A coastguard's air section needs an uncrewed, unarmed observation aircraft to watch long stretches of coast and border from paved strips. Helicopters cost too much for an all-night watch, and small hand-launched drones carry too little.

The aircraft must see ahead and straight down, by day and night, and a second camera should look all round below the horizon. It also carries changing mission equipment. Crews keep it in low shelters and move it by road, so it must come apart and go together at the strip with hand tools. One action by the ground crew must stop the engine and everything driven. If the engine or the control surfaces fail, it still needs a way down.

Our depot will build and repair it. It has plain cutting, forming and machining equipment, but nowhere to lay up laminates. This is a middle-priced aircraft: we'll pay for safe flight and long watches, not for finish.

| Need | Target or limit |
|---|---|
| Volume | 12 a year |
| Take-off mass | 570 kg at most |
| Empty mass | 270 kg at most |
| Mission equipment | 120 kg |
| Watch with full mission equipment | 16 h |
| Cruise speed | 200 km/h |
| Assembled size, to fit the shelter | 6.0 m long, 7.5 m wide, 2.2 m high |
| Width on the road | 2.55 m at most |
| Manoeuvre load | 3.8 g at take-off mass |
| Touchdown | 2 m/s sink at take-off mass |
| Electrical supply | 28 V, all equipment running |
| Peak torque at the propeller | 311 N m |

**Design reasoning**

## What sizes the aircraft

Three loads matter: 3.8 g in flight, a 2 m/s touchdown and 311 N m at the propeller, the first two at 570 kg.

For the watch I assume a mean mass of 500 kg, a lift-to-drag ratio of 12, 45 m/s and 75% propeller efficiency. That takes 500 × 9.81 / 12 × 45 / 0.75 = 24.5 kW, or about 7.4 kg of petrol an hour at 0.30 kg/kWh. Sixteen hours need 118 kg.

## Keeping the view clear

| Choice | Taken | Alternative | Why it loses |
|---|---|---|---|
| Layout | Foreplane, swept wing with tip fins, rear propeller | Front propeller | It turns in front of the cameras |
| | | Rear propeller and rear tail | At the foreplane's 1.7 m arm, the tail stands just behind the 1.6 m propeller and needs two booms round it |
| Wing joint | Two 6 mm plates forked over the main spar | One 6 mm plate | 552 MPa at 3.8 g, above 7075's yield of about 470 MPa |
| Main gear | One sprung arch | Two oil-damped legs | They damp the bounce, but add sliding parts and seals |
| Skins | Vacuum-formed sheet | Laminate | The depot can't lay it up |
| | | Aluminium sheet | The body curves both ways, so each panel needs hand forming; flying aircraft need it all the same |

The fixed camera pack looks down through the chin. A day and thermal camera on the starboard side of the air-data boom's pylon looks ahead, as the one on the nose leg sees only by day and folds away with the leg. The boom crosses the upper port part of its picture, and the probe's tip ends about 3° to port of straight ahead, just above level. The turret hangs under the belly, and the nose leg folds aft out of its forward view. The top edge of its upper lens is 575 mm above the ground, 6 mm below the body's lowest point; 35 mm higher, the belly would hide about the first 1° below level. The main gear stays down and blocks part of the view aft.

## Balance and fuel

The tanks' inner sections and lengths give about 123 L in front and 111 L behind. The fuel's centre lies about 2.73 m aft of the nose. I estimate the empty aircraft's balance point at 2.72 m, so without mission equipment burning fuel hardly shifts it. With the full 120 kg aboard, the balance point moves from about 2.54 m to 2.48 m as the fuel burns. The neutral point isn't worked out yet; before release it must be shown to lie aft of all these points, with a margin. The main axles stand at 2.856 m, which leaves the empty aircraft 136 mm against tipping back. Yet 311 × 136 / 1,194 = 35 kg leaning on the tail tips it, so each aircraft needs a padded, adjustable prop, not in the model yet, which stands under the rear spar, beside the oil cooler, during ground work. Mission equipment goes in before fuel.

The rear tank drains into the front one, whose sump is the low point. Wing tanks would put a fuel joint at each road joint.

## Carrying the wing across the joint

I give each outer panel a fifth of the weight, net of its own: 0.2 × 570 × 9.81 × 3.8 = 4.25 kN, acting 984 mm outboard of the outer wing bolt. That is 4.18 kN m. The fork is two plates 6 mm thick and 87 mm deep, so it sees 276 MPa. Two 12 mm shoulder bolts hold each wing in double shear, and two 10 mm pins set its incidence.

The tighter place is inboard. At the brake units, 660 mm from the centre line, the single 6 mm main spar is about 142 mm deep. It carries 4.25 kN × 1.42 m = 6.0 kN m, or about 300 MPa before the strake's own lift is added. A 76 mm lightening hole here would make that 350 MPa. The usual factor of 1.5 brings this to 525 MPa, and 7075 breaks at about 540, so the spar has no hole behind these units.

Four 7075 longerons run unbroken from 1.0 m aft of the nose to the main spar. They carry the mission equipment, parachute and main gear past the plywood.

## Landing on a spring

I estimate that the arch gives 87 mm under 4 g, a stiffness of 257 N/mm. A 2 m/s touchdown then makes 2 × √(570 × 257,000) = 24.2 kN, shared by two wheels. At the saddle, 12.1 kN × 618 mm over a 130 × 30 mm section gives 383 MPa. The factor of 1.5 makes this 575 MPa, more than 7075 bears, so the arch, its clamps and its saddles must become wider.

The same landing puts about 12 kN into each of the two most loaded M6 axle screws. That is above the 11.6 kN proof load of class 8.8, so the axle screws are class 12.9.

## Drives, one by one

- **Control surfaces:** an aileron is 1.23 m long and 0.13 m deep. At 200 km/h and full deflection, 1,890 Pa × 0.16 m² × 0.13 m × 0.3 gives about 12 N m. The servo gives 10 N m continuously and 30 N m at peak. All eight surfaces and the throttle use this servo. Arm and horn are both 52 mm, so the surface turns as the servo does.
- **Nose retraction:** lifting the leg to level takes an estimated 23 N m. Levers of 77, 88 and 40 mm turn this into 0.66 kN at the 1.5 kN actuator. When down, the brace stands 2.7° past straight against a stop, so drag doesn't load the screw.
- **Steering:** with the brakes off, the loaded nose wheel carries about 940 N. A skid at 0.7 friction and 126 mm trail asks 83 N m. The servo peaks at 100 N m, and its clutch slips at 110 N m. Full braking roughly doubles the wheel's load, so a skid then slips the clutch.
- **Camera:** a 0.3 kg ball 10 mm out of balance asks 0.11 N m at 3.8 g. The tilt motor gives 0.25 N m.
- **Propeller:** 73.5 kW at 2,387 rpm is 294 N m. Six M8 screws at 17 kN each, on a 75 mm circle with 0.12 friction, hold 459 N m.

## What a dozen a year allows

Twelve aircraft pay for simple forming moulds, but not for injection tools. Most structure is therefore flat, cut from files without tooling.

| Pieces | Material | Process | What it asks of the shape |
|---|---|---|---|
| Body, wing and control skins, 1.5–2.5 mm | ABS in the model; aluminium to fly | Vacuum forming, routing; hand forming in aluminium | Nose split down the middle and the rest of the body at its widest line, so the halves leave the mould |
| Cowl | PC, for engine heat | Vacuum forming | Open underneath |
| Most frames and ribs, 4–12 mm | Plywood | Laser cutting | Tenons and notches locate them |
| Plate spars, longerons, joint ribs | 7075-T6 | Laser cutting; some bent | 40 mm bend radius in 6 mm plate; fitted holes reamed |
| Main arch, 30 mm | 7075-T6 | Plasma cutting, rolling | One radius each side |
| Tanks, 4 mm | HDPE | Rotational moulding | Rounded ends; foam collars take up size variation |
| Fairings, servo hatches | PA12 | Powder sintering | Made to follow the skin |
| Axles, steering stem | 42CrMo4 | Turning | Stepped round sections |
| Engine frame | S355 | Sawing, welding | Straight tubes and flat bars |
| Firewall, side shields | Stainless 304 | Laser cutting | Flat sheets |

Engine, propeller blades, servos, actuator, tyres, brake callipers, cameras, radio and parachute are bought. The moulded tanks and sintered pieces are beyond the depot's plain equipment and need outside suppliers; does that suit the buyer's repairs?

## Power, stopping and coming down

Running currents add up to 34.3 A: 960 W at 28 V, from a 1 kW generator. Wing cables meet in a blind-mating plug at the joint. The steering servo's cable hangs in a loop that pays out as the leg rises. Brake hoses follow the arch.

A latching button on the spine, over 2 m ahead of the propeller, opens one contactor. This cuts the drives and ignition and closes the fuel valve.

The parachute's release unit has its own battery, and a radio receiver with its own aerial in case the autopilot fails. The button's circuit runs through a contact in this unit. Whichever of the two commands the release, the unit opens the contactor first and only then frees the ejector.

The 2.5 kN ejector breaks four nylon hatch screws that hold 4 × 450 N = 1.8 kN. Nobody should open the hatch over a live ejector, so the safety pin goes in through a 10 mm hole in the hatch, which then lifts off over it. The pin stands out of the skin with a ribbon, so that it isn't forgotten before flight; tape then covers the hole.

## Building and servicing

Frames, tanks and centre spars go together first, then longerons, nose leg and deck, and the skins close over them. Gear, engine, equipment, wings and foreplanes follow.

Wing bolts are reached through belly hatches. Their holes are reamed through fork and spar together, so each wing stays with its own airframe. Each foreplane is locked by one M6 screw behind the removable nose cone. Its servo cable has no plug at the root and must be drawn out from the power board. Mission equipment is reached by lifting out the parachute.

## Check against the brief

| Target | Verdict |
|---|---|
| 12 a year, middle price | Processes suit the volume, though aluminium skins add handwork; not costed |
| Empty mass 270 kg | Missed: estimated at 311 kg, cameras included. Will the buyer accept it, as the equipment and 118 kg of petrol for the watch still fit in 570 kg? |
| 120 kg within 570 kg | Met, with fuel limited to 139 kg; full tanks as well would exceed 570 kg |
| 16 h watch | To be tested; 139 / 7.4 = 19 h if the assumed drag holds |
| 200 km/h | To be tested |
| Shelter | Met: 5.26 m long, under 6.65 m wide even with the rudders turned outward, 1.94 m to the propeller tip |
| Apart and together with hand tools | Met for the wings, with two bolts each; the foreplanes are slower, as the nose cone must come off, its aerial and camera cables and air lines be parted, and each servo cable be drawn out. That stays open until each foreplane has a plug at its root |
| Road width | Met: 2.29 m with wings and foreplanes off |
| 3.8 g | To be tested, main spar first |
| 2 m/s touchdown | Missed on paper: 575 MPa in the arch with the factor of 1.5, against about 540; to be drop-tested once it's wider |
| 28 V supply | To be tested: at full generator output 40 W is left to charge the battery, but the output at the engine's speed on watch isn't known |
| 311 N m | Met: it equals the engine's peak, and the propeller's screws hold 459 N m |
| View ahead and down, day and night | Met: the chin cameras look down, and the day and thermal camera on the boom's pylon looks ahead |
| All-round view | Missed aft, behind the main gear; will the buyer accept the blind arc? |
| One-action stop | Met: one button opens the contactor, which cuts the drives and ignition and closes the fuel valve |
| Way down after engine or control failure | To be tested; the autopilot commands the release, and a separate radio receiver on the release battery does so if it fails. Either opens the contactor first, so that the lines don't meet a driven propeller; the test must show that a windmilling one doesn't cut them |

The skins are the largest open risk. ABS is far less stiff than laminate, and I wouldn't clear this aircraft to fly on it. Flying aircraft need aluminium skins, formed by hand at the depot; a trial nose half must show that its tight curves can be made. For the weight of 2 mm ABS they can be 2 × 1.05 / 2.7 = 0.8 mm thick.

The arch has no damper and may bounce; if the drop test shows that it does, it needs dampers. Rolling also stretches its outer face by 15 / 457 = 3.3%, so each one is checked for cracks with dye before it's painted. The nose well has no doors and costs drag.

The model below doesn't have the aluminium skins, the wider arch with its clamps and saddles, the foreplanes' plugs or the tail prop yet, and they hold up its release.

design.py (build123d, millimetres) builds the pieces and their assembly, and ends with product, the parts list, where each made piece names the folder of its shop programs. Part 1 of 7:

FILE: design.py
"""X runs aft from the nose, y to starboard, z up from the ground."""
import math
from bisect import bisect
from collections import defaultdict
from contextlib import contextmanager
from functools import cache
from typing import NamedTuple

from build123d import *


FAR = 5000
AFT, FORWARD, OUT, IN, UP, DOWN = (1, 0, 0), (-1, 0, 0), (0, 1, 0), (0, -1, 0), (0, 0, 1), (0, 0, -1)
UPRIGHT = Rot(90, 0, 0)  # stands a flat piece along the aircraft
ACROSS = Plane.YZ.location  # stands a flat piece across it
OVER = Rot(180, 0, 0)
PITCH = {3: 0.5, 4: 0.7, 5: 0.8, 6: 1, 8: 1.25, 10: 1.5, 12: 1.75, 16: 2}
CLEAR = {3: 3.4, 4: 4.5, 5: 5.5, 6: 6.6, 8: 9, 10: 11}
GLUE = 0.1  # glue line between flat faces
LEAD_IN = 0.5


# ---------------------------------------------------------------- stock, holes and the list of pieces
class Stock(NamedTuple):
    material: str
    finish: str
    flat: bool = False  # turned over, the piece serves the other side


class Bore(NamedTuple):
    """A machined hole: drilled, or finished as "tap", "ream" or "flat" (flat-bottomed)."""
    at: tuple
    along: tuple
    d: float
    depth: float
    kind: str = "drill"
    blind: bool = False


GREY, DARK = "#9a9c9e paint", "#3c3e41 paint"
SKIN = Stock("ABS", GREY)
PRINT = Stock("PA12", GREY)
PLYWOOD = Stock("plywood", "plywood", True)
PLATE = Stock("aluminium 6061-T6", "aluminium", True)
HARD_PLATE = Stock("aluminium 7075-T6", "aluminium", True)
ALLOY = Stock("aluminium 6061-T6", "aluminium")
HARD_ALLOY = Stock("aluminium 7075-T6", "aluminium")
SHEET = Stock("aluminium 5052-H32", "aluminium")
STAINLESS = Stock("stainless steel 304", "stainless steel")
PIECES, FLAT = {}, set()


def threads(bores, male=False):
    return [{"male": male, "d": b.d, "pitch": PITCH[b.d], "from": list(b.at), "to": list(Vector(b.at) + Vector(b.along) * b.depth)} for b in bores if b.kind == "tap"]


def listed(function, entry, bores, studs, flat):
    name = function.__name__.removeprefix("make_").replace("_", " ").capitalize()
    tapped = threads(bores) + threads(studs, male=True)
    PIECES[name] = entry | ({"threads": tapped} if tapped else {})
    if flat:
        FLAT.add(name)
    return cache(function)


def made(stock, bores=(), studs=(), **more):
    """Lists the function's piece as made in the shop."""
    return lambda f: listed(f, {"folder": f.__name__.removeprefix("make_"), "material": stock.material, "finish": stock.finish, **more}, bores, studs, stock.flat)


def bought(name, material, finish, grams, bores=(), studs=(), flat=False, **more):
    """Lists the function's piece as a bought unit, or a part of one."""
    return lambda f: listed(f, {"bought": name, "material": material, "finish": finish, "grams": grams, **more}, bores, studs, flat)


def between(pair, share):
    return pair[0] + (pair[1] - pair[0]) * share


def steps(start, end, count):
    return [between((start, end), k / count) for k in range(count + 1)]


def both(value):
    return -value, value


def polar(radius, angle):
    return radius * math.cos(math.radians(angle)), radius * math.sin(math.radians(angle))


def circle_of(diameter, count, start=0):
    return [polar(diameter / 2, start + 360 * k / count) for k in range(count)]


def block(x, y, z):
    return Solid.make_box(abs(x[1] - x[0]), abs(y[1] - y[0]), abs(z[1] - z[0]), Plane((min(x), min(y), min(z))))


def rounded(x, y, z, radius, axis=None):
    box = block(x, y, z)
    return box.fillet(radius, box.edges().filter_by(axis) if axis else box.edges())


def rod(d, start, end):
    way = Vector(end) - Vector(start)
    return Solid.make_cylinder(d / 2, way.length, Plane(start, z_dir=way))


def drill(bores):
    """Takes the holes out of the piece being built. A blind thread's core hole runs three pitches deeper."""
    cuts = []
    for b in bores:
        at, along = Vector(b.at), Vector(b.along)
        cuts.append(rod(b.d, at - along, at + along * b.depth))
        if b.blind and b.kind == "tap":
            cuts.append(rod(b.d - PITCH[b.d], at + along * b.depth, at + along * (b.depth + 3 * PITCH[b.d])))
    if cuts:
        add(cuts, mode=Mode.SUBTRACT)


def through(thick, d, points, kind="drill"):
    """Machined holes through a flat piece."""
    return [Bore((x, y, thick / 2), DOWN, d, thick, kind) for x, y in points]


def patch(x, y, radius=0, mode=Mode.ADD):
    """A rectangle between two x and two y in the sketch being built."""
    with Locations((sum(x) / 2, sum(y) / 2)):
        size = abs(x[1] - x[0]), abs(y[1] - y[0])
        RectangleRounded(*size, radius, mode=mode) if radius else Rectangle(*size, mode=mode)


def holes(d, points, mode=Mode.SUBTRACT):
    with Locations(*points):
        Circle(d / 2, mode=mode)


def lightening(rows):
    """Round holes (x, y, diameter), each with its twin on the other side."""
    for x, y, d in rows:
        holes(d, {(x, y), (-x, y)})


def mortises(points, wide, high):
    with Locations(*points):
        Rectangle(wide + 2 * GLUE, high + 2 * GLUE, mode=Mode.SUBTRACT)


def link(a, b, wide):
    """A round-ended strip from one point to another in the sketch being built."""
    way = Vector(b) - Vector(a)
    with Locations(Vector(a) + way / 2):
        SlotCenterToCenter(way.length, wide, rotation=math.degrees(math.atan2(way.Y, way.X)))


def plate(sketch, thick, bores=()):
    """A flat piece about z = 0."""
    with BuildPart() as part:
        extrude(sketch.moved(Pos(0, 0, -thick / 2)), thick, dir=UP)
        drill(bores)
    return part.part


def turned(profile, bores=()):
    """A round piece about z, from the corners (diameter, z) of its section."""
    with BuildPart() as part:
        with BuildSketch(Plane.XZ):
            Polygon(*[(d / 2, z) for d, z in profile], align=None)
        revolve(axis=Axis.Z)
        drill(bores)
    return part.part


def ring(bore, outside, length, edge=0):
    """The section of a sleeve that stands on z = 0."""
    rim = [(outside - 2 * edge, 0), (outside, edge), (outside, length - edge), (outside - 2 * edge, length)] if edge else [(outside, 0), (outside, length)]
    return [(bore, 0), *rim, (bore, length)]


def mirrored(piece, bores=()):
    """The port twin of a starboard piece, with any holes of its own."""
    with BuildPart() as twin:
        mirror(piece, about=Plane.XZ)
        drill(bores)
    return twin.part


def to_port(bores):
    return [b._replace(at=tuple(Vector(b.at[0], -b.at[1], b.at[2])), along=(b.along[0], -b.along[1], b.along[2])) for b in bores]


class Bend(NamedTuple):
    """A bend about a line along y of the blank; it starts at this x, and a positive angle folds up."""
    x: float
    angle: float
    radius: float

    def k(self, thick):
        return 0.38 if self.radius <= thick else 0.43 if self.radius <= 3 * thick else 0.5

    def allowance(self, thick):
        return math.radians(abs(self.angle)) * (self.radius + self.k(thick) * thick)

    def axis(self, thick):
        return Axis((self.x, 0, thick + self.radius), IN) if self.angle > 0 else Axis((self.x, 0, -self.radius), OUT)


def legs(thick, bends, base=0):
    """Where the blank's coordinates lie on each leg of a bent piece; the base leg stays as it lay."""
    places = [Location()]
    for bend in bends:
        centre = bend.axis(thick).position
        places.append(places[-1] * Pos(centre) * Rot(0, -bend.angle, 0) * Pos(-centre) * Pos(-bend.allowance(thick), 0, 0))
    return [places[base].inverse() * place for place in places]


def channel(wide, thick, radius):
    """The two square bends of a channel that is this wide outside; its floor is leg 1."""
    bend = Bend(wide / 2 - thick - radius, 90, radius)
    return [bend._replace(x=-bend.x - bend.allowance(thick)), bend]


def folded(blank, thick, bends, bores=(), base=0):
    """A blank that lies on z = 0, bent."""
    flat = Solid.extrude(blank.face(), (0, 0, thick))
    starts, ends = [-FAR] + [b.x + b.allowance(thick) for b in bends], [b.x for b in bends] + [FAR]
    with BuildPart() as part:
        for place, start, end, bend in zip(legs(thick, bends, base), starts, ends, [*bends, None]):
            leg = (flat & block((start, end), both(FAR), both(FAR))).solid()
            add(leg.moved(place))
            if bend:
                add(Solid.revolve(leg.faces().sort_by(Axis.X)[-1], abs(bend.angle), bend.axis(thick)).moved(place))
        drill(bores)
    return part.part


# ---------------------------------------------------------------- skin
BODY_WALL, WING_WALL, CONTROL_WALL, WINDOW_WALL = 2.5, 2, 1.5, 2
BOND, SKIN_GAP = 0.1, 0.15  # glue line under a skin, and under one that curves away from a flat piece
SEAM = 0.08  # half the glue line where two skins meet edge to edge
PARTING = 855  # height of the widest line of body and strakes
NOSE_END, FORE_END, TAIL = 765, 2080, 4050
# x, crown, belly, half width, fullness above and below (2 is an ellipse), softness of the blend into the strake
BODY_ROWS = [
    (0, 668, 668, 0, 2.0, 2.2, 0.03),
    (30, 734, 642, 60, 2.0, 2.2, 0.03),
    (100, 804, 623, 110, 2.0, 2.2, 0.03),
    (250, 895, 605, 165, 2.1, 2.1, 0.03),
    (450, 968, 591, 207, 2.3, 2.3, 0.03),
    (765, 1050, 581, 245, 2.6, 3.4, 0.03),
    (1000, 1086, 591, 268, 2.6, 3.6, 0.03),
    (1400, 1120, 614, 305, 2.6, 3.6, 0.05),
    (1750, 1135, 617, 333, 2.6, 3.6, 0.09),
    (2080, 1140, 613, 362, 2.6, 3.6, 0.13),
    (2400, 1136, 622, 410, 2.5, 3.4, 0.19),
    (2750, 1112, 642, 470, 2.3, 3.1, 0.26),
    (3100, 1060, 676, 515, 2.3, 2.9, 0.32),
    (3450, 1018, 712, 520, 2.5, 2.8, 0.32),
    (3780, 974, 746, 490, 2.8, 2.8, 0.26),
    (4050, 922, 780, 420, 3.0, 2.8, 0.14),
]
CHINE_RISE, CHINE_FADES = 0.125, 400  # the lip of the nose climbs aft, and from this x on it fades into the side
CHEEK_X, CHEEK_LONG, CHEEK_DROP, CHEEK_HIGH, CHEEK_DEEP = 440, 140, 60, 36, 16  # the hollow under the lip
KEEL_STEP, KEEL_FROM, KEEL_TO = 20, 1420, 1560  # the belly steps up behind the wheel well
JOINT_X, JOINT_Y = 3133, 1145  # leading edge at the wing joint
STRAKE_RUN = 1.26  # the strake's edge runs this far aft for each millimetre outward
STRAKE_FILLET, STRAKE_FROM, STRAKE_TO = 200, 1750, 1950
STRAKE_BLISTER = (3040, 720, 190, 130, 14)  # x, y, half length, half width, height
TRAILING_EDGE = 1.2  # half its thickness

COWL_AT = Location((3075, 0, 1026), (0, 7, 0))
# along the cowl, half width, height, fullness
COWL_ROWS = [(0, 258, 191, 3.8), (130, 296, 242, 3.6), (330, 324, 294, 3.4), (555, 327, 329, 3.3), (780, 322, 346, 3.0), (875, 278, 333, 2.7), (945, 190, 296, 2.5)]
# along the cowl, place on the section (0 crown, 1 rim), half length, half width in the same measure, height
COWL_BLISTERS = [(375, 0.50, 230, 0.21, 36), (760, 0.0, 200, 0.30, 22)]  # over the carburettors and the gearbox


class Panel(NamedTuple):
    """A tapered surface: x along the chord, y along the span. Each pair is (root, tip)."""
    span: float
    nose: tuple
    chord: tuple
    thick: tuple
    camber: float
    control: tuple  # from the hinge to the trailing edge
    radius: tuple  # of the control surface's nose


WING = Panel(2085, (0, 841), (TAIL - JOINT_X, 480), (0.12, 0.12), 0.02, (132, 132), (17, 17))
FOREPLANE = Panel(1405, (0, 0), (480, 480), (0.12, 0.12), 0, (130, 130), (17, 17))
FIN = Panel(960, (0, 518), (712, 329), (0.085, 0.1), 0, (195, 117), (17, 11))
COVE_GAP, COVE_ROUND, CAMBER_ENDS = 2.5, 6, 0.66
WING_AT = Location((JOINT_X, JOINT_Y + 1.5, PARTING), (-0.5, 0, 0))
FOREPLANE_AT = Location((795, 220, 914), (0, 3, 0))
FIN_ROOT = Location((817, WING.span, -20), (90, 0, 0))  # on the wing; its lower side faces outboard
# along the fin's chord, depth of the skid under it
SKID_ARC = math.radians(72)  # each flank is so much of an ellipse
SKID_ROWS = [(0, 0), (12, 22), (40, 50), (105, 86), (265, 114), (410, 121), (490, 116)]


def faired(rows, column, along=float):
    """A natural cubic spline through one column of a table of rows."""
    xs, ys = [along(r[0]) for r in rows], [r[column] for r in rows]
    steps = [b - a for a, b in zip(xs, xs[1:])]
    carry, bend = [0], [0]
    for k in range(1, len(steps)):
        pivot = 2 * (steps[k - 1] + steps[k]) - steps[k - 1] * carry[-1]
        turn = 6 * ((ys[k + 1] - ys[k]) / steps[k] - (ys[k] - ys[k - 1]) / steps[k - 1])
        carry.append(steps[k] / pivot)
        bend.append((turn - steps[k - 1] * bend[-1]) / pivot)
    bend.append(0)
    for k in range(len(steps) - 1, 0, -1):
        bend[k] -= carry[k] * bend[k + 1]

    def value(x):
        s = along(x)
        k = min(max(bisect(xs, s) - 1, 0), len(steps) - 1)
        b = (s - xs[k]) / steps[k]
        a = 1 - b
        return a * ys[k] + b * ys[k + 1] + ((a**3 - a) * bend[k] + (b**3 - b) * bend[k + 1]) * steps[k] ** 2 / 6

    return value


def eased(x, start, end):
    t = min(max((x - start) / (end - start), 0), 1)
    return t**3 * (10 - 15 * t + 6 * t * t)


def filleted(a, b, width):
    """The larger of a and b, with the corner between them rounded."""
    t = (b - a) / width + 0.5
    return b if t >= 1 else a if t <= 0 else a + width * (t**3 - t**4 / 2)


def blister(a, b):
    return max(1 - a * a - b * b, 0) ** 2.5


def aerofoil(u, thick, camber, side):
    """Height of one side over the chord line, in chords: a NACA four-digit thickness on a reflexed mean line."""
    half = 5 * thick * (0.2969 * math.sqrt(u) - 0.126 * u - 0.3516 * u**2 + 0.2843 * u**3 - 0.1036 * u**4)
    v = min(u / CAMBER_ENDS, 1)
    return half + side * camber * 6.75 * v * (1 - v) ** 2


CROWN, BELLY, HALF_WIDTH, FULL_ABOVE, FULL_BELOW, SOFTNESS = (faired(BODY_ROWS, k, math.sqrt) for k in range(1, 7))
COWL_WIDTH, COWL_HEIGHT, COWL_FULL = (faired(COWL_ROWS, k) for k in range(1, 4))
SKID_DEPTH = faired(SKID_ROWS, 1, math.sqrt)


def body_skin(x, turn, side):
    """A point of the body above (1) or below (-1) its widest line; turn runs from 0 on the centre line to 1 on that line."""
    chine = BODY_ROWS[0][1] + CHINE_RISE * x
    mid = between((chine, PARTING), eased(x, CHINE_FADES, NOSE_END))
    high = CROWN(x) - mid if side > 0 else mid - BELLY(x) - KEEL_STEP * eased(x, KEEL_FROM, KEEL_TO)
    wide, full = HALF_WIDTH(x), (FULL_ABOVE if side > 0 else FULL_BELOW)(x)
    lead = filleted(wide, JOINT_Y + (x - JOINT_X) / STRAKE_RUN, STRAKE_FILLET)
    edge = -filleted(-lead, -JOINT_Y - 300, 400)
    y = edge * math.sin(turn * math.pi / 2 * (1 - 0.35 * eased(x, JOINT_X + 50, TAIL)))

    def core(y):
        return high**2 * (1 - (abs(y) / wide) ** full)

    def blend(y):
        behind, soft = (lead - abs(y)) * STRAKE_RUN, SOFTNESS(x) * high**2
        chord = behind + TAIL - x
        u = behind / chord
        strake = (chord * aerofoil(u, WING.thick[0], WING.camber, side) + TRAILING_EDGE * u) ** 2
        return max(core(y), strake) + soft * math.log1p(math.exp(-abs(core(y) - strake) / soft))

    square = core(y)
    if x > STRAKE_FROM:
        square = between((square, blend(y) - blend(edge) * (y / edge) ** 30), eased(x, STRAKE_FROM, STRAKE_TO))
    z = mid + side * math.copysign(math.sqrt(max(square, 0)), 1 - turn)
    if side > 0:
        bx, by, long, across, rise = STRAKE_BLISTER
        return x, y, z + rise * blister((x - bx) / long, (y - by) / across)
    cheek = math.exp(-(((x - CHEEK_X) / CHEEK_LONG) ** 2) - ((z - chine + CHEEK_DROP) / CHEEK_HIGH) ** 2)
    return x, y * (1 - CHEEK_DEEP / wide * cheek * min(abs(mid - z) / CHEEK_DROP, 1) ** 2), z


def cowl_skin(x, turn, side):
    angle = turn * math.pi / 2
    y = COWL_WIDTH(x) * math.sin(angle)
    z = COWL_HEIGHT(x) * math.copysign(math.sqrt(1 - abs(math.sin(angle)) ** COWL_FULL(x)), 1 - turn)
    rise = sum(high * blister((x - at) / long, (turn - place) / across) for at, place, long, across, high in COWL_BLISTERS)
    return x, y + rise * math.sin(angle), z + rise * math.cos(angle)


def skid_skin(x, turn, side):
    angle, rim = turn * SKID_ARC, math.cos(SKID_ARC)
    return x, FIN.chord[0] * aerofoil(x / FIN.chord[0], FIN.thick[0], 0, 1) * math.sin(angle) / math.sin(SKID_ARC), SKID_DEPTH(x) * (math.cos(angle) - rim) / (1 - rim)


def under(skin, station, turn, side, depth, axis=0):
    """The point that lies depth under the skin, in the plane of that station."""
    at = station
    for _ in range(4 if depth else 0):
        point = skin(at, turn, side)
        a = [q - p for p, q in zip(point, skin(at + 0.001, turn, side))]
        b = [q - p for p, q in zip(skin(at, turn - 1e-4, side), skin(at, turn + 1e-4, side))]
        normal = [a[k - 2] * b[k - 1] - a[k - 1] * b[k - 2] for k in range(3)]
        sink = depth * side * (-1) ** axis / math.hypot(*normal)
        point = [p - sink * n for p, n in zip(point, normal)]
        at += station - point[axis]
    return Vector(*(station if k == axis else p for k, p in enumerate(point))) if depth else Vector(skin(station, turn, side))


def spline(points):
    return Edge.make_spline(points, parameters=list(range(len(points))))


def arch_points(skin, x, side, depth, count):
    half = [under(skin, x, turn, side, depth) for turn in steps(0, 1, count)]
    return [Vector(p.X, -p.Y, p.Z) for p in half[:0:-1]] + half


def hood(skin, stations, side, depth, count, floor):
    """A loft through arches of the skin, which run a little past their rim and stand on the floor."""
    rings = []
    for x in stations:
        points = arch_points(skin, x, side, depth, count)
        points = [points[0] * 2 - points[1], *points, points[-1] * 2 - points[-2]]
        feet = [Vector(x, p.Y, floor) for p in (points[-1], points[0])]
        rings.append(Wire([spline(points), *Wire.make_polygon([points[-1], *feet, points[0]], close=False).edges()]))
    return Solid.make_loft(rings)


@cache
def nose_form(depth):
    stations = [depth + s * s for s in steps(0.7, math.sqrt(NOSE_END + 30), 30)]
    return Solid.make_loft([Wire([spline(arch_points(body_skin, x, side, depth, 14)[::side]) for side in (1, -1)]) for x in stations])


@cache
def fore_form(side, depth):
    return hood(body_skin, steps(NOSE_END - 20 - depth, FORE_END + 20 + depth, 34), side, depth, 14, PARTING - side * (70 + depth))


@cache
def aft_form(side, depth):
    return hood(body_skin, steps(FORE_END - 20, TAIL + 2 + depth / 2, 40), side, depth, 26, PARTING - side * (50 + depth))


@cache
def cowl_form(depth):
    return hood(cowl_skin, steps(-8 - depth, COWL_ROWS[-1][0] + 6 + depth, 36), 1, depth, 22, -50 - depth)


@cache
def skid_form(depth):
    return hood(skid_skin, [depth + s * s for s in steps(0.8, math.sqrt(SKID_ROWS[-1][0] + 8), 20)], 1, depth, 12, -30 - depth)


def hinge_x(panel, y):
    share = y / panel.span
    return between(panel.nose, share) + between(panel.chord, share) - between(panel.control, share)


def hinge_sweep(panel):
    return math.degrees(math.atan2(hinge_x(panel, panel.span) - hinge_x(panel, 0), panel.span))


def cove_x(panel, y):
    return hinge_x(panel, y) - (between(panel.radius, y / panel.span) + COVE_GAP) / math.cos(math.radians(hinge_sweep(panel)))


def panel_skin(panel):
    """The skin of a wing, foreplane or fin; turn runs from 0 at the leading edge to 1 at the cove."""
    def skin(y, turn, side):
        nose, chord, thick = (between(pair, y / panel.span) for pair in (panel.nose, panel.chord, panel.thick))
        u = (cove_x(panel, y) - COVE_ROUND - nose) / chord * (1 - math.cos(turn * math.pi / 2))
        return nose + u * chord, y, side * math.copysign(chord * aerofoil(u, thick, panel.camber, side) + TRAILING_EDGE * u, turn)

    return skin


@cache
def panel_form(panel, side, depth):
    """One side of a panel, from its leading edge to the cove in front of the control surface."""
    rings, floor = [], -side * (15 + depth)
    for y in (-10 - depth, panel.span + 10 + depth):
        points = [under(panel_skin(panel), y, turn, side, depth, axis=1) for turn in steps(0, 1, 20)]
        points.insert(0, points[0] * 2 - points[1])
        corner = Vector(cove_x(panel, y) - depth - 0.3, y, points[-1].Z - side * (COVE_ROUND - depth + 0.7))
        feet = [Vector(corner.X + 0.8, y, floor), Vector(points[0].X, y, floor)]
        rings.append(Wire([spline(points), Edge.make_tangent_arc(points[-1], points[-1] - points[-2], corner), *Wire.make_polygon([corner, *feet, points[0]], close=False).edges()]))
    return Solid.make_loft(rings, ruled=True)


def above(side, level=PARTING):
    return level + side * SEAM, level + side * FAR


def shell(outer, room, within, cuts=None, bores=()):
    """A skin: what lies between two forms inside a trimming box, less its routed openings (in plan) and its holes."""
    with BuildPart() as skin:
        add(outer)
        add(within, mode=Mode.INTERSECT)
        add(room, mode=Mode.SUBTRACT)
        if cuts:
            box = skin.part.bounding_box(optimal=False)
            extrude(cuts.moved(Pos(0, 0, box.min.Z - 5)), box.size.Z + 10, dir=UP, mode=Mode.SUBTRACT)
        drill(bores)
    return skin.part


def cut_through(form, at):
    """The section of a form in the plane of a place, in that place's coordinates."""
    found = form.intersect(Face.make_rect(2 * FAR, 2 * FAR, Plane(at)))
    return [face.moved(at.inverse()) for face in found.faces()] if found else []


def outline(form, at, thick, level):
    """The largest flat piece of that thickness that fits at a place under both skins; form(side) is the room under each."""
    with BuildSketch() as sketch:
        for z, mode in ((-thick / 2, Mode.ADD), (thick / 2, Mode.INTERSECT)):
            face = at * Pos(0, 0, z)
            halves = [f for side in (1, -1) for f in cut_through(half_room(form, side, level), face)]
            add(Sketch() + [f if f.normal_at().Z > 0 else -f for f in halves], mode=mode)
    return sketch.sketch


@cache
def half_room(form, side, level):
    return (form(side) & block(both(FAR), both(FAR), (level, level + side * FAR))).solid()


def fore_room(side):
    return fore_form(side, BODY_WALL + BOND)


def aft_room(side):
    return aft_form(side, BODY_WALL + BOND)


@cache
def panel_room(panel):
    return lambda side: panel_form(panel, side, WING_WALL + BOND)


def turn_at(skin, station, side, axis, value):
    """The turn at which one coordinate of a skin has this value."""
    low, high = 0, 1
    rising = skin(station, 1, side)[axis] > skin(station, 0, side)[axis]
    for _ in range(30):
        mid = (low + high) / 2
        low, high = (mid, high) if (skin(station, mid, side)[axis] < value) == rising else (low, mid)
    return low


def seat(skin, station, turn, side, axis=0):
    """A place on a skin: z points out of it, and x aft along it."""
    point = under(skin, station, turn, side, 0, axis)
    normal = (point - under(skin, station, turn, side, 0.01, axis)).normalized()
    ahead = Vector(skin(station + 0.01, turn, side)) - point
    normal = ahead.cross(normal.cross(ahead)).normalized()
    return Plane(point, x_dir=normal.cross(Vector(AFT).cross(normal)), z_dir=normal).location


def on_body(x, y, side):
    return seat(body_skin, x, turn_at(body_skin, x, side, 1, y), side)


def on_panel(panel, x, y, side):
    skin = panel_skin(panel)
    return seat(skin, y, turn_at(skin, y, side, 0, x), side, axis=1)


def across(at):
    """The same place on the port side."""
    (x, y, z), (a, b, c) = at.position, at.orientation
    return Location((x, -y, z), (-a, b, -c))


def pierce(at, d, depth=8):
    """A hole through a skin, at a place on it."""
    return Bore(tuple((at * Pos(0, 0, depth / 4)).position), tuple(-at.z_axis.direction), d, depth)


def pod(rows, wall, skin, floor=None):
    """A hollow blister on a skin, open at its rear end; what lies within floor stays solid. Rows: x, width, height over the xy plane."""
    def form(depth):
        sections = []
        for k, (x, wide, high) in enumerate(rows):
            with BuildSketch(Plane.YZ.offset(x + (depth if k in (0, len(rows) - 1) else 0))) as section:
                RectangleRounded(wide - 2 * depth, 2 * (high - depth), 0.4 * min(wide, 2 * high) - depth)
            sections.append(section.sketch.face().outer_wire())
        return Solid.make_loft(sections)

    outer, room = form(0), form(wall)
    with BuildPart() as cover:
        add(outer)
        add(block(both(FAR), both(FAR), (0, FAR)), mode=Mode.INTERSECT)
        add(room - floor if floor else room, mode=Mode.SUBTRACT)
        add(skin, mode=Mode.SUBTRACT)
    return cover.part


# ---------------------------------------------------------------- standard parts
CAP_HEAD = {3: (5.5, 3, 2.5), 4: (7, 4, 3), 5: (8.5, 5, 4), 6: (10, 6, 5), 8: (13, 8, 6), 10: (16, 10, 8)}  # ISO 4762: diameter, height, key
BUTTON_HEAD = {3: (5.7, 1.65, 2), 4: (7.6, 2.2, 2.5), 5: (9.5, 2.75, 3), 6: (10.5, 3.3, 4), 8: (14, 4.4, 5)}  # ISO 7380
HEX_HEAD = {10: (16, 6.4)}  # ISO 4017: across flats, height
LOCK_NUT = {5: (8, 4.7, 6.2), 6: (10, 5.2, 7), 8: (13, 6.8, 9.2), 10: (16, 8.4, 11.4), 16: (24, 14.8, 19.6)}  # ISO 7040: across flats, hexagon, height
THIN_NUT = {4: (7, 2.2), 5: (8, 2.5), 8: (13, 4)}  # ISO 4035
WASHER = {4: (4.3, 9, 0.8), 5: (5.3, 10, 1), 6: (6.4, 12, 1.6), 8: (8.4, 16, 1.6), 10: (10.5, 20, 2), 12: (13, 24, 2.5), 16: (17, 30, 3)}  # ISO 7089
BEARING = {6205: (25, 33.6, 52, 15), 6201: (12, 18.4, 32, 10)}  # bore, over the inner ring, outside, width
BUSH_PLAY = 0.04  # what a pressed-in bush is wider than its shaft
STANDARDS = {"Cap screw": "ISO4762", "Button screw": "ISO7380", "Hex bolt": "ISO4017", "Lock nut": "ISO7040", "Thin nut": "ISO4035", "Washer": "ISO7089"}


def standard(kind, d, length=None):
    size = f"M{d}x{length}" if length else f"M{d}"
    PIECES[f"{kind} {size}"] = {"bought": f"{STANDARDS[kind]} {size}"}
    return f"{kind} {size}"


def hexagon(flats, low, high, mode=Mode.ADD):
    with BuildSketch(Plane.XY.offset(low)) as section:
        RegularPolygon(flats / 2, 6, major_radius=False)
    extrude(section.sketch, high - low, mode=mode)


def socket_screw(shank, head, key):
    with BuildPart() as screw:
        add(turned([(0, shank[0][1]), *shank, *head, (0, head[-1][1])]))
        hexagon(key, 0.45 * head[-1][1], head[-1][1], Mode.SUBTRACT)
    return screw.part


def shank(d, length):
    return [(0.8 * d, -length), (d, 0.1 * d - length), (d, 0)]


@cache
def make_cap_screw(d, length):
    wide, high, key = CAP_HEAD[d]
    return socket_screw(shank(d, length), [(wide, 0), (wide, 0.9 * high), (0.9 * wide, high)], key)


@cache
def make_button_screw(d, length):
    wide, high, key = BUTTON_HEAD[d]
    return socket_screw(shank(d, length), [(wide, 0), (wide, 0.2 * high), (0.8 * wide, 0.65 * high), (1.25 * key, high)], key)


@cache
def make_hex_bolt(d, length):
    with BuildPart() as bolt:
        add(turned([(0, -length), *shank(d, length), (0, 0)]))
        hexagon(HEX_HEAD[d][0], 0, HEX_HEAD[d][1])
    return bolt.part


@cache
def make_lock_nut(d):
    flats, hexagon_high, high = LOCK_NUT[d]
    with BuildPart() as nut:
        hexagon(flats, 0, hexagon_high)
        add(turned([(0, hexagon_high), (0.94 * flats, hexagon_high), (0.8 * flats, high), (0, high)]))
        add(rod(d, (0, 0, 0), (0, 0, high)), mode=Mode.SUBTRACT)
    return nut.part


@cache
def make_thin_nut(d):
    flats, high = THIN_NUT[d]
    with BuildPart() as nut:
        hexagon(flats, 0, high)
        add(rod(d, (0, 0, 0), (0, 0, high)), mode=Mode.SUBTRACT)
    return nut.part


@cache
def make_washer(d):
    return turned(ring(*WASHER[d]))


def catalogue(name):
    """Lists the function's piece under a name of the shop's standard sizes."""
    return lambda f: listed(f, {"bought": name}, (), (), False)


def inner_ring(size):
    bore, over, _, wide = BEARING[size]
    return turned(ring(bore, over, wide))


def outer_ring(size):
    _, over, outside, wide = BEARING[size]
    return turned(ring(over + 0.2, outside, wide, 0.3))


@catalogue("BEARING 6205")
def make_main_bearing_inner_ring():
    return inner_ring(6205)


@catalogue("BEARING 6205")
def make_main_bearing_outer_ring():
    return outer_ring(6205)


@catalogue("BEARING 6201")
def make_nose_bearing_inner_ring():
    return inner_ring(6201)


@catalogue("BEARING 6201")
def make_nose_bearing_outer_ring():
    return outer_ring(6201)


def flanged_bush(bore, outside, length, flange, thick):
    """The flange lies on z = 0. Bushes are sold oversize, for pressing in."""
    bore, outside = bore + BUSH_PLAY, outside + 0.05
    return turned([(bore, thick - length), (outside - 0.8, thick - length), (outside, thick - length + 0.4), (outside, 0), (flange, 0), (flange, thick), (bore, thick)])


@bought("flanged plain bush 6 x 8 x 6, flange 12, plastic", "filled pa6 with solid lubricant", "dark grey plastic", 0.28)
def make_hinge_bush():
    return flanged_bush(6, 8, 6, 12, 1)


@bought("plain bush 6 x 8 x 6, plastic", "filled pa6 with solid lubricant", "dark grey plastic", 0.2)
def make_plain_hinge_bush():
    return turned(ring(6 + BUSH_PLAY, 8.05, 6, 0.4))


@bought("flanged plain bush 30 x 34 x 26, flange 42, plastic", "filled pa6 with solid lubricant", "dark grey plastic", 9)
def make_stem_bush():
    return flanged_bush(30, 34, 26, 42, 2)


@bought("flanged sintered bush 12 x 18 x 20, flange 24 x 3", "sintered bronze SINT-A50, oil-soaked", "bronze", 22.6)
def make_bronze_bush():
    return flanged_bush(12, 18, 20, 24, 3)


CABLE_HOLE, CABLE_BORE, CABLE_SLEEVE = 14, 11, 62  # narrow cable ways in metal are lined against chafing


@bought("cable bush for a 14 mm hole, 11 mm bore", "PA6", "black plastic", 0.5)
def make_cable_bush():
    outside = CABLE_HOLE - 2 * GLUE
    return turned([(CABLE_BORE, -4), (outside - 2 * LEAD_IN, -4), (outside, LEAD_IN - 4), (outside, 0), (18, 0), (18, 1.5), (CABLE_BORE, 1.5)])


@bought("nylon conduit 14 x 11, 62 long", "PA6", "black plastic", 4)
def make_cable_sleeve():
    return turned(ring(CABLE_BORE, CABLE_HOLE - 2 * GLUE, CABLE_SLEEVE, 0.3))


def tapped(at, along, d, depth, blind=False):
    return Bore(at, along, d, depth, "tap", blind)


SHOULDER_D = 12  # shoulder diameter, h8
SHOULDER_L, WING_BOLT_L = 30, 20  # shoulder lengths, +0.25 / 0
SHOULDER_M = 10  # thread, major diameter
SHOULDER_PITCH = 1.5  # thread pitch
SHOULDER_B = 16  # thread length below the shoulder, neck included
SHOULDER_NECK = 7.91  # neck diameter between thread and shoulder
SHOULDER_NECKW = 3  # neck length, without thread
SHOULDER_RELIEF = 2  # grinding relief under the head, where the shoulder doesn't guide
SHOULDER_HEAD = 18  # head diameter
SHOULDER_K = 8  # head height
SHOULDER_HEX = 6  # hexagon socket, across flats
SHOULDER_SOCKET = 4.9  # socket depth
SHOULDER_THREAD = [tapped((0, 0, -SHOULDER_NECKW), DOWN, SHOULDER_M, SHOULDER_B - SHOULDER_NECKW)]


def shoulder_screw(length):
    down = (Align.CENTER, Align.CENTER, Align.MAX)
    with BuildPart() as screw:
        with Locations((0, 0, length + SHOULDER_K)):
            Cylinder(SHOULDER_HEAD / 2, SHOULDER_K, align=down)
        chamfer(screw.edges().group_by(Axis.Z)[-1], 0.04 * SHOULDER_HEAD)
        with BuildSketch(Plane.XY.offset(length + SHOULDER_K)):
            RegularPolygon(SHOULDER_HEX / 2, 6, major_radius=False)
        extrude(amount=-SHOULDER_SOCKET, mode=Mode.SUBTRACT)
        with Locations((0, 0, length)):
            Cylinder(0.47 * SHOULDER_D, SHOULDER_RELIEF, align=down)
        with Locations((0, 0, length - SHOULDER_RELIEF)):
            Cylinder(SHOULDER_D / 2, length - SHOULDER_RELIEF, align=down)  # the ground shoulder
        chamfer(screw.edges().group_by(Axis.Z)[0], 0.03 * SHOULDER_D)
        Cylinder(SHOULDER_NECK / 2, SHOULDER_NECKW, align=down)
        with Locations((0, 0, -SHOULDER_NECKW)):
            Cylinder(SHOULDER_M / 2, SHOULDER_B - SHOULDER_NECKW, align=down)  # the thread, at its major diameter
        chamfer(screw.edges().group_by(Axis.Z)[0], 0.6 * SHOULDER_PITCH)
    return screw.part


@bought("shoulder screw 12 x 30, M10, ISO 7379, 12.9", "alloy steel 12.9", "blackened steel", 49.1, studs=SHOULDER_THREAD)
def make_shoulder_screw():
    return shoulder_screw(SHOULDER_L)


@bought("shoulder screw 12 x 20, M10, ISO 7379, 12.9", "alloy steel 12.9", "blackened steel", 40.2, studs=SHOULDER_THREAD)
def make_wing_bolt():
    return shoulder_screw(WING_BOLT_L)


class Circlip(NamedTuple):
    """A shaft circlip to DIN 471, as it sits in its groove."""
    groove: float
    slot: float  # width of the groove
    thick: float
    lug: float  # height of the lugs, across the ring
    back: float  # the ring's width opposite the gap


SHAFT_CIRCLIP, STEM_CIRCLIP, LEG_CIRCLIP = Circlip(23.9, 1.3, 1.2, 4.4, 3), Circlip(28.6, 1.6, 1.5, 5, 3.5), Circlip(37.5, 1.85, 1.75, 6, 4.4)
CIRCLIP_HOLE = 2  # plier holes
CIRCLIP_WIDE = 4  # width of a lug, along the ring
CIRCLIP_GAP = 4.2  # gap between the lugs, fitted


def circlip(size):
    inner = size.groove / 2  # it sits on the groove's floor
    across = CIRCLIP_GAP / 2 + CIRCLIP_WIDE / 2  # from the middle to a plier hole
    with BuildPart() as ring:
        with BuildSketch() as flat:
            with Locations((0, 0.2 * size.back)):
                Circle(inner + 0.8 * size.back)  # off centre: the ring thins towards its lugs
            with Locations((-across, -0.6 * inner), (across, -0.6 * inner)):
                Rectangle(CIRCLIP_WIDE, inner + size.lug, align=(Align.CENTER, Align.MAX))
            Circle(inner + size.lug, mode=Mode.INTERSECT)
            Circle(inner, mode=Mode.SUBTRACT)
            Rectangle(CIRCLIP_GAP, inner + 2 * size.lug, align=(Align.CENTER, Align.MAX), mode=Mode.SUBTRACT)
            fillet(flat.vertices(), 0.15 * size.back)
            down = math.sqrt((inner + size.lug - CIRCLIP_HOLE) ** 2 - across**2)
            with Locations((-across, -down), (across, -down)):
                Circle(CIRCLIP_HOLE / 2, mode=Mode.SUBTRACT)  # for the pliers
        extrude(amount=size.thick)
    return ring.part


@bought("shaft circlip DIN 471 25 x 1.2, groove 23.9 x 1.3", "spring steel", "blackened spring steel", 1.8)
def make_circlip_ring():
    return circlip(SHAFT_CIRCLIP)


@bought("shaft circlip DIN 471 30 x 1.5, groove 28.6 x 1.6", "spring steel", "blackened spring steel", 3.2)
def make_stem_circlip():
    return circlip(STEM_CIRCLIP)


@bought("shaft circlip DIN 471 40 x 1.75, groove 37.5 x 1.85", "spring steel", "blackened spring steel", 6)
def make_leg_circlip():
    return circlip(LEG_CIRCLIP)


ARM_WASHER = 4.3, 16, 1.2  # bore, outside, thickness


@bought("large or penny washer M4, 16 x 1.2, zinc steel", "mild steel", "zinc steel", 1.76)
def make_arm_washer():
    return turned(ring(*ARM_WASHER))


KEEPER, KEEPER_LONG, KEEPER_BORE = 10, 25, 8.8


@bought("thread-forming socket screw plug M10 x 25, for plastics", "stainless steel", "stainless steel", 12, threads=[{"male": True, "d": KEEPER, "pitch": -PITCH[KEEPER], "from": [0, 0, 0], "to": [0, 0, KEEPER_LONG]}])
def make_pin_keeper():
    with BuildPart() as plug:
        add(turned([(0, 0), (0.8 * KEEPER, 0), (KEEPER, 1), (KEEPER, KEEPER_LONG), (0, KEEPER_LONG)]))
        hexagon(KEEPER / 2, KEEPER_LONG - 6, KEEPER_LONG, Mode.SUBTRACT)
    return plug.part


@catalogue("ISO2338 10x30")
def make_incidence_pin():
    return turned([(0, 0), (8, 0), (10, 1), (10, 29), (8, 30), (0, 30)])


@bought("polyamide button screw M4 x 8, breaks at 450 N", "PA6", "grey plastic", 0.2, studs=[tapped((0, 0, 0), DOWN, 4, 8)])
def make_shear_screw():
    return make_button_screw(4, 8)


@catalogue("TAPPING 2.9x16")
def make_turret_arm_screw():
    return turned([(0, -16), (0.6, -16), (2.9, -13.7), (2.9, 0), (5.5, 0), (5.5, 1.4), (3.6, 2.4), (0, 2.4)])


@catalogue("STANDOFF M3x8")
def make_board_standoff():
    return turned(ring(3, 4.25, 8))


ROD_END = "female rod end M5, right-hand, bore 5, 5.3 kN"
ROD_END_D = 5  # bore in the ball (H7)
ROD_END_TH = 5  # thread
ROD_END_B = 8  # ball width
ROD_END_C = 6  # eye width
ROD_END_HEAD = 16  # eye diameter
ROD_END_BALL = 11.11  # ball diameter
ROD_END_H = 27  # ball's centre to the end of the shank
ROD_END_TL = 11  # thread length
ROD_END_NECK = 9  # shank diameter
ROD_END_AF = 9  # hexagon across flats
ROD_END_HEX = 4  # hexagon length


@bought(ROD_END, "zinc steel", "zinc steel", 12.2, [tapped((0, 0, -ROD_END_H), UP, ROD_END_TH, ROD_END_TL)])
def make_rod_end_body():
    with BuildPart() as body:
        with Locations(Location((0, 0, 0), (90, 0, 0))):
            Cylinder(ROD_END_HEAD / 2, ROD_END_C)
        fillet(body.edges().filter_by(GeomType.CIRCLE), ROD_END_C * 0.15)
        with Locations((0, 0, -ROD_END_H)):
            Cylinder(ROD_END_NECK / 2, ROD_END_H - ROD_END_BALL / 4 - ROD_END_HEAD / 4, align=(Align.CENTER, Align.CENTER, Align.MIN))
        with BuildSketch(Plane.XY.offset(-ROD_END_H)):
            RegularPolygon(ROD_END_AF / 2, 6, major_radius=False)
        extrude(amount=ROD_END_HEX)
        with Locations((0, 0, -ROD_END_H)):
            Cylinder(ROD_END_TH / 2, ROD_END_TL, align=(Align.CENTER, Align.CENTER, Align.MIN), mode=Mode.SUBTRACT)  # tapped
        with Locations(Location((0, ROD_END_C / 2, 0), (90, 0, 0)), Location((0, -ROD_END_C / 2, 0), (90, 0, 0))):
            Cylinder(ROD_END_BALL * 0.35 + ROD_END_HEAD * 0.15, ROD_END_C * 0.1, mode=Mode.SUBTRACT)  # the race lies a little below the eye's faces
        Sphere(ROD_END_BALL / 2 + 0.03, mode=Mode.SUBTRACT)
    return body.part


@bought(ROD_END, "bearing steel", "chrome", 3.8)
def make_rod_end_ball():
    with BuildPart() as ball:
        Sphere(ROD_END_BALL / 2)
        Box(ROD_END_BALL, ROD_END_B, ROD_END_BALL, mode=Mode.INTERSECT)
        with Locations(Location((0, 0, 0), (90, 0, 0))):
            Cylinder(ROD_END_D / 2, ROD_END_B, mode=Mode.SUBTRACT)
    return ball.part


STOP = "panel push button 16 mm, latching, flush, 3 A"
STOP_BARREL = 16  # barrel thread, major diameter
STOP_HEAD = 18  # head diameter
STOP_HEAD_H = 2  # head height
STOP_BUTTON = 12  # button diameter
STOP_RAISE = 0.3  # how far the button stands above the head
STOP_TRAVEL = 2.5  # button travel
STOP_THREAD_L = 15  # threaded length behind the panel's front
STOP_DEPTH = 26  # depth behind the panel's front, without the tabs
STOP_TABS = [[-4.0, 0], [0, 0], [4.0, 0]]  # tabs' places, x and y
STOP_TAB_L = 7  # tab length
STOP_NUT = 18  # nut across flats
STOP_PANEL = 2  # panel thickness for which the nut is drawn
STOP_RING = []  # diameter of the light ring, on lit sizes


@bought(STOP, "stainless steel 304", "stainless steel", 13.7, threads=[{"male": True, "d": STOP_BARREL, "pitch": 1, "from": [0, 0, 0], "to": [0, 0, -STOP_THREAD_L]}])
def make_stop_body():
    with BuildPart() as body:
        with Locations((0, 0, STOP_HEAD_H / 2)):
            Cylinder(STOP_HEAD / 2, STOP_HEAD_H)
        chamfer(body.edges().sort_by(Axis.Z)[-1], 0.8)
        with Locations((0, 0, -STOP_THREAD_L / 2)):
            Cylinder(STOP_BARREL / 2, STOP_THREAD_L)
        with Locations((0, 0, -STOP_DEPTH / 2)):
            Cylinder(STOP_BARREL / 2 - 1, STOP_DEPTH)  # plastic switch block
        with Locations(*[(x, y, -STOP_DEPTH - STOP_TAB_L / 2) for x, y in STOP_TABS]):
            Box(0.5, 2.2 if STOP_BARREL < 14 else 2.8, STOP_TAB_L)
        with Locations(*[Location((x, y, -STOP_DEPTH - STOP_TAB_L + 2), (0, 90, 0)) for x, y in STOP_TABS]):
            Cylinder(0.6, 1, mode=Mode.SUBTRACT)
        for ring in STOP_RING:  # light ring round the button
            with Locations((0, 0, STOP_HEAD_H)):
                Cylinder(ring / 2, 0.5, mode=Mode.SUBTRACT)
        with Locations((0, 0, STOP_HEAD_H - 2.6 - STOP_TRAVEL)):
            Cylinder(STOP_BUTTON / 2 + 0.1, 9, align=(Align.CENTER, Align.CENTER, Align.MIN), mode=Mode.SUBTRACT)
    return body.part


@bought(STOP, "stainless steel 304", "stainless steel", 2.3)
def make_stop_button():
    with BuildPart() as button:
        with Locations((0, 0, STOP_HEAD_H - 2.5)):
            Cylinder(STOP_BUTTON / 2, 2.5 + STOP_RAISE, align=(Align.CENTER, Align.CENTER, Align.MIN))
        fillet(button.edges().sort_by(Axis.Z)[-1], 0.25)
    return button.part


@bought(STOP, "nickel brass", "nickel", 2.4, threads=[{"male": False, "d": STOP_BARREL, "pitch": 1, "from": [0, 0, -STOP_PANEL], "to": [0, 0, -STOP_PANEL - 3]}])
def make_stop_nut():
    with BuildPart() as nut:
        with BuildSketch(Plane.XY.offset(-STOP_PANEL)):
            RegularPolygon(STOP_NUT / 2, 6, major_radius=False)
            Circle(STOP_BARREL / 2 + 0.04, mode=Mode.SUBTRACT)
        extrude(amount=-3)
    return nut.part


class Buffer(NamedTuple):
    """A rubber mount with a stud below and a tapped hole above."""
    d: float
    high: float
    plate: float
    thread: int
    stud: float
    nut: float

    def name(self):
        return f"rubber buffer mount {self.d} x {self.high} M{self.thread}, stud {self.stud} mm and tapped hole"

    def foot(self):
        return turned([(0, -self.stud), *shank(self.thread, self.stud), (self.d, 0), (self.d, self.plate), (0, self.plate)])

    def rubber(self):
        top, floor, boss = self.high - self.plate, self.high - self.nut - 1, 1.6 * self.thread
        return turned([(0, self.plate), (self.d, self.plate), (0.9 * self.d, self.high / 2), (self.d, top), (boss, top), (boss, floor), (0, floor)])

    def head(self):
        top, floor, boss = self.high - self.plate, self.high - self.nut - 1, 1.6 * self.thread
        return turned([(0, floor), (boss, floor), (boss, top), (self.d, top), (self.d, self.high), (self.thread, self.high), (self.thread, floor + 1), (0, floor + 1)])

    def studs(self):
        return [tapped((0, 0, 0), DOWN, self.thread, self.stud)]

    def bores(self):
        return [tapped((0, 0, self.high), DOWN, self.thread, self.nut)]


ENGINE_BUFFER, TRAY_BUFFER = Buffer(60, 30, 2.5, 10, 28, 12), Buffer(15, 15, 1.5, 4, 10, 4)


@bought(ENGINE_BUFFER.name(), "zinc steel", "zinc steel", 72, studs=ENGINE_BUFFER.studs())
def make_engine_buffer_foot():
    return ENGINE_BUFFER.foot()


@bought(ENGINE_BUFFER.name(), "rubber CR, 70 Shore", "black rubber", 82)
def make_engine_buffer_rubber():
    return ENGINE_BUFFER.rubber()


@bought(ENGINE_BUFFER.name(), "zinc steel", "zinc steel", 66, ENGINE_BUFFER.bores())
def make_engine_buffer_head():
    return ENGINE_BUFFER.head()


@bought(TRAY_BUFFER.name(), "zinc steel", "zinc steel", 2.9, studs=TRAY_BUFFER.studs())
def make_tray_buffer_foot():
    return TRAY_BUFFER.foot()


@bought(TRAY_BUFFER.name(), "rubber", "black rubber", 2.4)
def make_tray_buffer_rubber():
    return TRAY_BUFFER.rubber()


@bought(TRAY_BUFFER.name(), "zinc steel", "zinc steel", 2.3, TRAY_BUFFER.bores())
def make_tray_buffer_head():
    return TRAY_BUFFER.head()


# ---------------------------------------------------------------- servo and its linkage
SERVO = "brushless servo 28 V, 10 N m rated, 30 N m peak at 3 A, 120 deg/s, 300:1 spur gears, magnetic encoder, CAN, IP67"
SERVO_LONG, SERVO_THICK, SERVO_DEEP = (-20, 70), 30, 75
SERVO_SCREWS = [(x, y) for x in (-13, 62) for y in both(9)]
SERVO_HOLES = [tapped((x, y, 0), DOWN, 4, 8) for x, y in SERVO_SCREWS]
SERVO_SOCKET = (SERVO_LONG[0] - 6, 0, -50)
OUTPUT, OUTPUT_FLATS, OUTPUT_SEAT, ARM_THICK = 12, 8, 14, 5
OUTPUT_HOLE = [tapped((0, 0, OUTPUT_SEAT + ARM_THICK - 0.1), DOWN, 4, 10)]
HORN, PUSHROD = 52, 150  # arm and horn are equally long, so the surface turns as the servo does
PUSHROD_LONG = PUSHROD - 2 * (ROD_END_H - ROD_END_TL + 1)


@bought(SERVO, "aluminium", "black anodised aluminium", 625, SERVO_HOLES)
def make_servo():
    with BuildPart() as case:
        add(rounded(SERVO_LONG, both(SERVO_THICK / 2), (-SERVO_DEEP, 0), 3, Axis.Z))
        add(rod(12, SERVO_SOCKET, (0, 0, SERVO_SOCKET[2])))
        add(rod(OUTPUT + 0.1, (0, 0, -14), (0, 0, 0)), mode=Mode.SUBTRACT)
        add(rod(OUTPUT + 4.1, (0, 0, -14), (0, 0, -9.9)), mode=Mode.SUBTRACT)
        drill(SERVO_HOLES)
    return case.part


@bought(SERVO, "stainless steel", "stainless steel", 25, OUTPUT_HOLE)
def make_servo_output():
    top = OUTPUT_HOLE[0].at[2]
    with BuildPart() as output:
        add(turned([(0, -13.9), (OUTPUT + 4, -13.9), (OUTPUT + 4, -10), (OUTPUT, -10), (OUTPUT, top), (0, top)], OUTPUT_HOLE))
        add([block(both(OUTPUT), (y, 3 * y), (OUTPUT_SEAT, top)) for y in both(OUTPUT_FLATS / 2)], mode=Mode.SUBTRACT)
    return output.part


def servo_holes(x, y):
    """The holes that take a servo whose output stands at this point of the sketch being built."""
    holes(OUTPUT + 2, [(x, y)])
    holes(CLEAR[4], [(x + a, y + b) for a, b in SERVO_SCREWS])


ARM_HOLE, ARM_SLOT = through(ARM_THICK, 5, [(0, -HORN)]), (OUTPUT + 0.1, OUTPUT_FLATS + 0.1)  # the broached slot slides onto the flats; the centre screw clamps the arm, and retaining compound fills the play


def servo_arm_plan():
    with BuildSketch() as plan:
        Circle(12)
        link((0, 0), (0, -HORN), 16)
    return plan.sketch


@made(HARD_PLATE)
def make_servo_arm():
    with BuildSketch() as arm:
        add(servo_arm_plan())
        Rectangle(*ARM_SLOT, mode=Mode.SUBTRACT)
    return plate(arm.sketch, ARM_THICK, ARM_HOLE)


@catalogue(f"ROD M5x{PUSHROD_LONG}")
def make_pushrod():
    return turned([(0, -PUSHROD_LONG), *shank(5, PUSHROD_LONG), (0, 0)])


# ---------------------------------------------------------------- where the main things lie
PLY, THIN_PLY, THICK_PLY, RIB_PLY = 9, 6, 12, 4
NOSE_FRAME_X, HATCH_FRAME_X, WELL_FRAME_X = 802, 1010, 1655
TANK_RING_X, REAR_RING_X, GEAR_FRAME_X, GEAR_FRAME = (2270, 2550), 3183, (2760, 2952), 4
MAIN_SPAR_X, MAIN_SPAR, REAR_SPAR_X, REAR_SPAR, FIREWALL = 3423, 6, 3922, 4, 0.5

KEEL_Y, KEEL_TOP, SHELF_Z, FLOOR_Z = 84.5, 965, 790, 693
BAY_RIB_Y, STRAKE_RIB_Y, JOINT_RIB = 340, 760, 4
INSIDE_JOINT = JOINT_Y - JOINT_RIB - GLUE
WELL = KEEL_Y - PLY / 2  # half the width of the wheel well
TRUNNION, BRACE_PIVOT, ACTUATOR_PIVOT = (850, 720), (1060, 800), (1275, 925)  # x, z
AXLE_X, AXLE_Y, MAIN_TYRE = 2856, 788, 295
SADDLE_Y, SADDLE, SADDLE_TENON, SADDLE_BOLTS = 170, 20, (712, 742), [(-70, 730), (-38, 698), (38, 698), (70, 730)]
TURRET = (1780, 0, 558)  # low enough for its upper lens to look ahead under the whole belly
PROPELLER = (4130, 0, 1141)
TUBE_X, LOOM_X = 120, 158  # the foreplane's spar and cable way, behind its leading edge
TUBE_AT = FOREPLANE_AT * Pos(TUBE_X, -FOREPLANE_AT.position.Y, 0)
SLEEVE, TUBE, SOCKET, SOCKET_X = 55, 45, 14, 290  # the socket takes the pin that sets the foreplane's incidence
SOCKET_AT = TUBE_AT * Pos(SOCKET_X - TUBE_X, 0, 0)
TRAY_AT, TRAY_FEET = Pos(1345, 0, KEEL_TOP + GLUE + THIN_PLY + TRAY_BUFFER.high), [(x, y) for x in both(235) for y in both(108)]
SENSOR_SCREWS = [(x, 770) for x in (335, 535)]  # x, z in each keel wall
BATTERY_SCREWS = [(x, y) for x in (455, 680) for y in both(100)]
MASTER_SWITCH, GROUND_SOCKET, PANEL_NECK, PANEL_SCREWS = (1120, 680), (1330, 680), 22, both(26)  # x, z in the starboard keel wall, reached through the wheel well
PAYLOAD_X, PAYLOAD_Z, PAYLOAD_SOCKET_Z, PAYLOAD_SOCKET_SCREWS = (1700, 1845, 1990), 708, 925, both(18)  # three pairs of M8 hard points stand through the bay's floor
LEDGE_X, LEDGE_Z = (1850, 1990), 1080  # the parachute's canister hangs here, over the payload
FRONT_EYE, REAR_EYE = (2017, 1072), 1073  # of the bridle: x, z in each upper longeron, and z in the front gear frame, so that the centre of gravity lies between
PAN_SCREWS = circle_of(40, 4, 45)
RAIL_Y, RAIL_Z, FRAME_BOLTS = 150, 908, both(28)  # the engine frame
RADIATOR_SCREWS = [(y, z) for y in both(195) for z in (1075, 1160)]
COOLER_POST, COOLER_SCREW_Z, THROTTLE = 70, 815, (3620, 880)
TAILPIPE = (0, 842)  # y, z
WING_BOLTS, INCIDENCE_PINS, WING_PLUG = (-260, -50), ((120, 14), (690, 0)), (450, 10)  # in the wing's own measure
WING_SPAR_X, TONGUE, SPAR, FORK_PLAY = MAIN_SPAR_X + MAIN_SPAR / 2 - JOINT_X, (-28, 59), 6, 0.2
DOUBLER_X = WING_SPAR_X - MAIN_SPAR - FORK_PLAY - SPAR  # spar and doubler fork over the main spar
AFT_LOOM = (500, 868)  # y, z
UNIT_FOOT = 4


class WallUnit(NamedTuple):
    """A unit on the back of the main spar, screwed on from behind by two ears."""
    y: float
    z: float
    ear: tuple

    def ears(self):
        return [(way * self.ear[0], way * self.ear[1]) for way in both(1)]

    def screws(self):
        return [(self.y + y, self.z + z) for y, z in self.ears()]

    def foot(self):
        with BuildSketch() as strap:
            link(*self.ears(), 16)
            holes(CLEAR[6], self.ears())
        return plate(strap.sketch, UNIT_FOOT).moved(Pos(UNIT_FOOT / 2, 0, 0) * ACROSS)


OIL_TANK, REGULATOR, BRAKE_UNIT = WallUnit(-258, 870, (64, 0)), WallUnit(262, 915, (58, 0)), WallUnit(660, 858, (62, 0))
FUEL_PUMP, FUEL_VALVE = WallUnit(255, 800, (0, 32)), WallUnit(110, 766, (24, 0))
FIREWALL_UNITS = {"Oil tank": OIL_TANK, "Fuel pump": FUEL_PUMP, "Fuel valve": FUEL_VALVE, "Engine regulator": REGULATOR}


def on_wing(x, y, z):
    return (WING_AT * Pos(x, y, z)).position


def faces_of(x, thick):
    """Where a piece that is glued to either face of a frame ends."""
    return x - thick / 2 - GLUE, x + thick / 2 + GLUE


def twins(points):
    return [(side * y, z) for y, z in points for side in both(1)]


# ---------------------------------------------------------------- longerons
class Beam(NamedTuple):
    """A plate on edge under the upper (1) or lower (-1) skin, unbroken from the foreplane to the main spar. Its inner edge is a list of (x, z)."""
    side: int
    y: float
    thick: float
    edge: list

    def inner(self, x):
        k = bisect(self.edge, (x, FAR))
        (x0, z0), (x1, z1) = self.edge[k - 1:k + 1]
        return between((z0, z1), (x - x0) / (x1 - x0))

    def outer(self, x):
        def room(x, turn, side):
            return tuple(under(body_skin, x, turn, side, BODY_WALL + SKIN_GAP))

        return room(x, turn_at(room, x, self.side, 1, self.y + self.thick / 2), self.side)[2]

    def notches(self, x, thick):
        """Its way through the frame being drawn."""
        floor = self.side * (min(self.side * self.inner(end) for end in faces_of(x, thick)) - GLUE)
        for y in both(self.y):
            patch(faces_of(y, self.thick), (floor, self.side * FAR), mode=Mode.SUBTRACT)

    def blank(self):
        with BuildSketch() as beam:
            with BuildLine():
                skin = Spline([(x, self.outer(x)) for x in steps(self.edge[0][0], self.edge[-1][0], 80)])
                Polyline(skin @ 0, *self.edge, skin @ 1)
            make_face()
        return beam.sketch


BEAM_X, ANCHOR = (1005, MAIN_SPAR_X - MAIN_SPAR / 2), 3
UPPER_BEAM = Beam(1, 205, 6, [(BEAM_X[0], 995), (1200, 1020), (1420, 1043), (1655, 1060), (1790, 1066), (1830, 1036), (2010, 1036), (2074, 1056), (2150, 1080), (2550, 1083), (2760, 1070),
                              (2952, 1044), (3183, 1014), (3300, 1006), (3378, 1003), (3378, 980), (BEAM_X[1], 980)])
LOWER_BEAM = Beam(-1, SADDLE_Y - SADDLE / 2 - 4, 8, [(BEAM_X[0], 636), (1420, 650), (1560, 672), (1630, FLOOR_Z - THIN_PLY / 2 - GLUE), (2600, FLOOR_Z - THIN_PLY / 2 - GLUE), (2690, 703), (2763, 703), (2775, 748),
                                                     (3378, 748), (3378, 761), (BEAM_X[1], 761)])
BEAM_FOOT, BEAM_FOOT_BOLT = (40, 25, 20), 30  # a block on a longeron's face, with a thread in its end
BEAM_FOOT_HOLES = [tapped((0, 0, 0), AFT, 8, 16, blind=True), *through(BEAM_FOOT[2], 8, [(BEAM_FOOT_BOLT, 0)], "tap")]
UPPER_FOOT_Y = UPPER_BEAM.y - (UPPER_BEAM.thick + BEAM_FOOT[2]) / 2
PAYLOAD_Y, LOWER_FOOT_Y = (LOWER_BEAM.y + y for y in both((LOWER_BEAM.thick + BEAM_FOOT[2]) / 2))
BULKHEAD_BOLTS, SPAR_BOLTS = [(UPPER_FOOT_Y, 1070), (LOWER_FOOT_Y, 672)], [(UPPER_FOOT_Y, 994), (LOWER_FOOT_Y, 747)]  # y, z
ANCHOR_X, ANCHOR_WIDE = FORE_END - THICK_PLY / 2 - GLUE - ANCHOR, 18


def beam_feet(k, y, xs, z):
    """The feet of the upper (0) or lower (1) longeron: against the bulkhead, against the main spar, and upright at these x."""
    level = [Pos(x, *bolts[k]) * UPRIGHT * Rot(0, 0, 180) for x, bolts in ((ANCHOR_X, BULKHEAD_BOLTS), (BEAM_X[1], SPAR_BOLTS))]
    return level + [Pos(x, y, z) * UPRIGHT * Rot(0, 0, -90) for x in xs]


UPPER_FEET, LOWER_FEET = beam_feet(0, UPPER_FOOT_Y, LEDGE_X, LEDGE_Z), beam_feet(1, PAYLOAD_Y, PAYLOAD_X, PAYLOAD_Z)


def foot_bolts(feet):
    return [(p.X, p.Z) for p in ((at * Pos(BEAM_FOOT_BOLT, 0, 0)).position for at in feet)]


def beam_notches(x, thick):
    for beam in (UPPER_BEAM, LOWER_BEAM):
        beam.notches(x, thick)


@made(HARD_PLATE, BEAM_FOOT_HOLES)
def make_longeron_foot():
    with BuildSketch() as foot:
        patch((0, BEAM_FOOT[0]), both(BEAM_FOOT[1] / 2), 2)
    return plate(foot.sketch, BEAM_FOOT[2], BEAM_FOOT_HOLES)
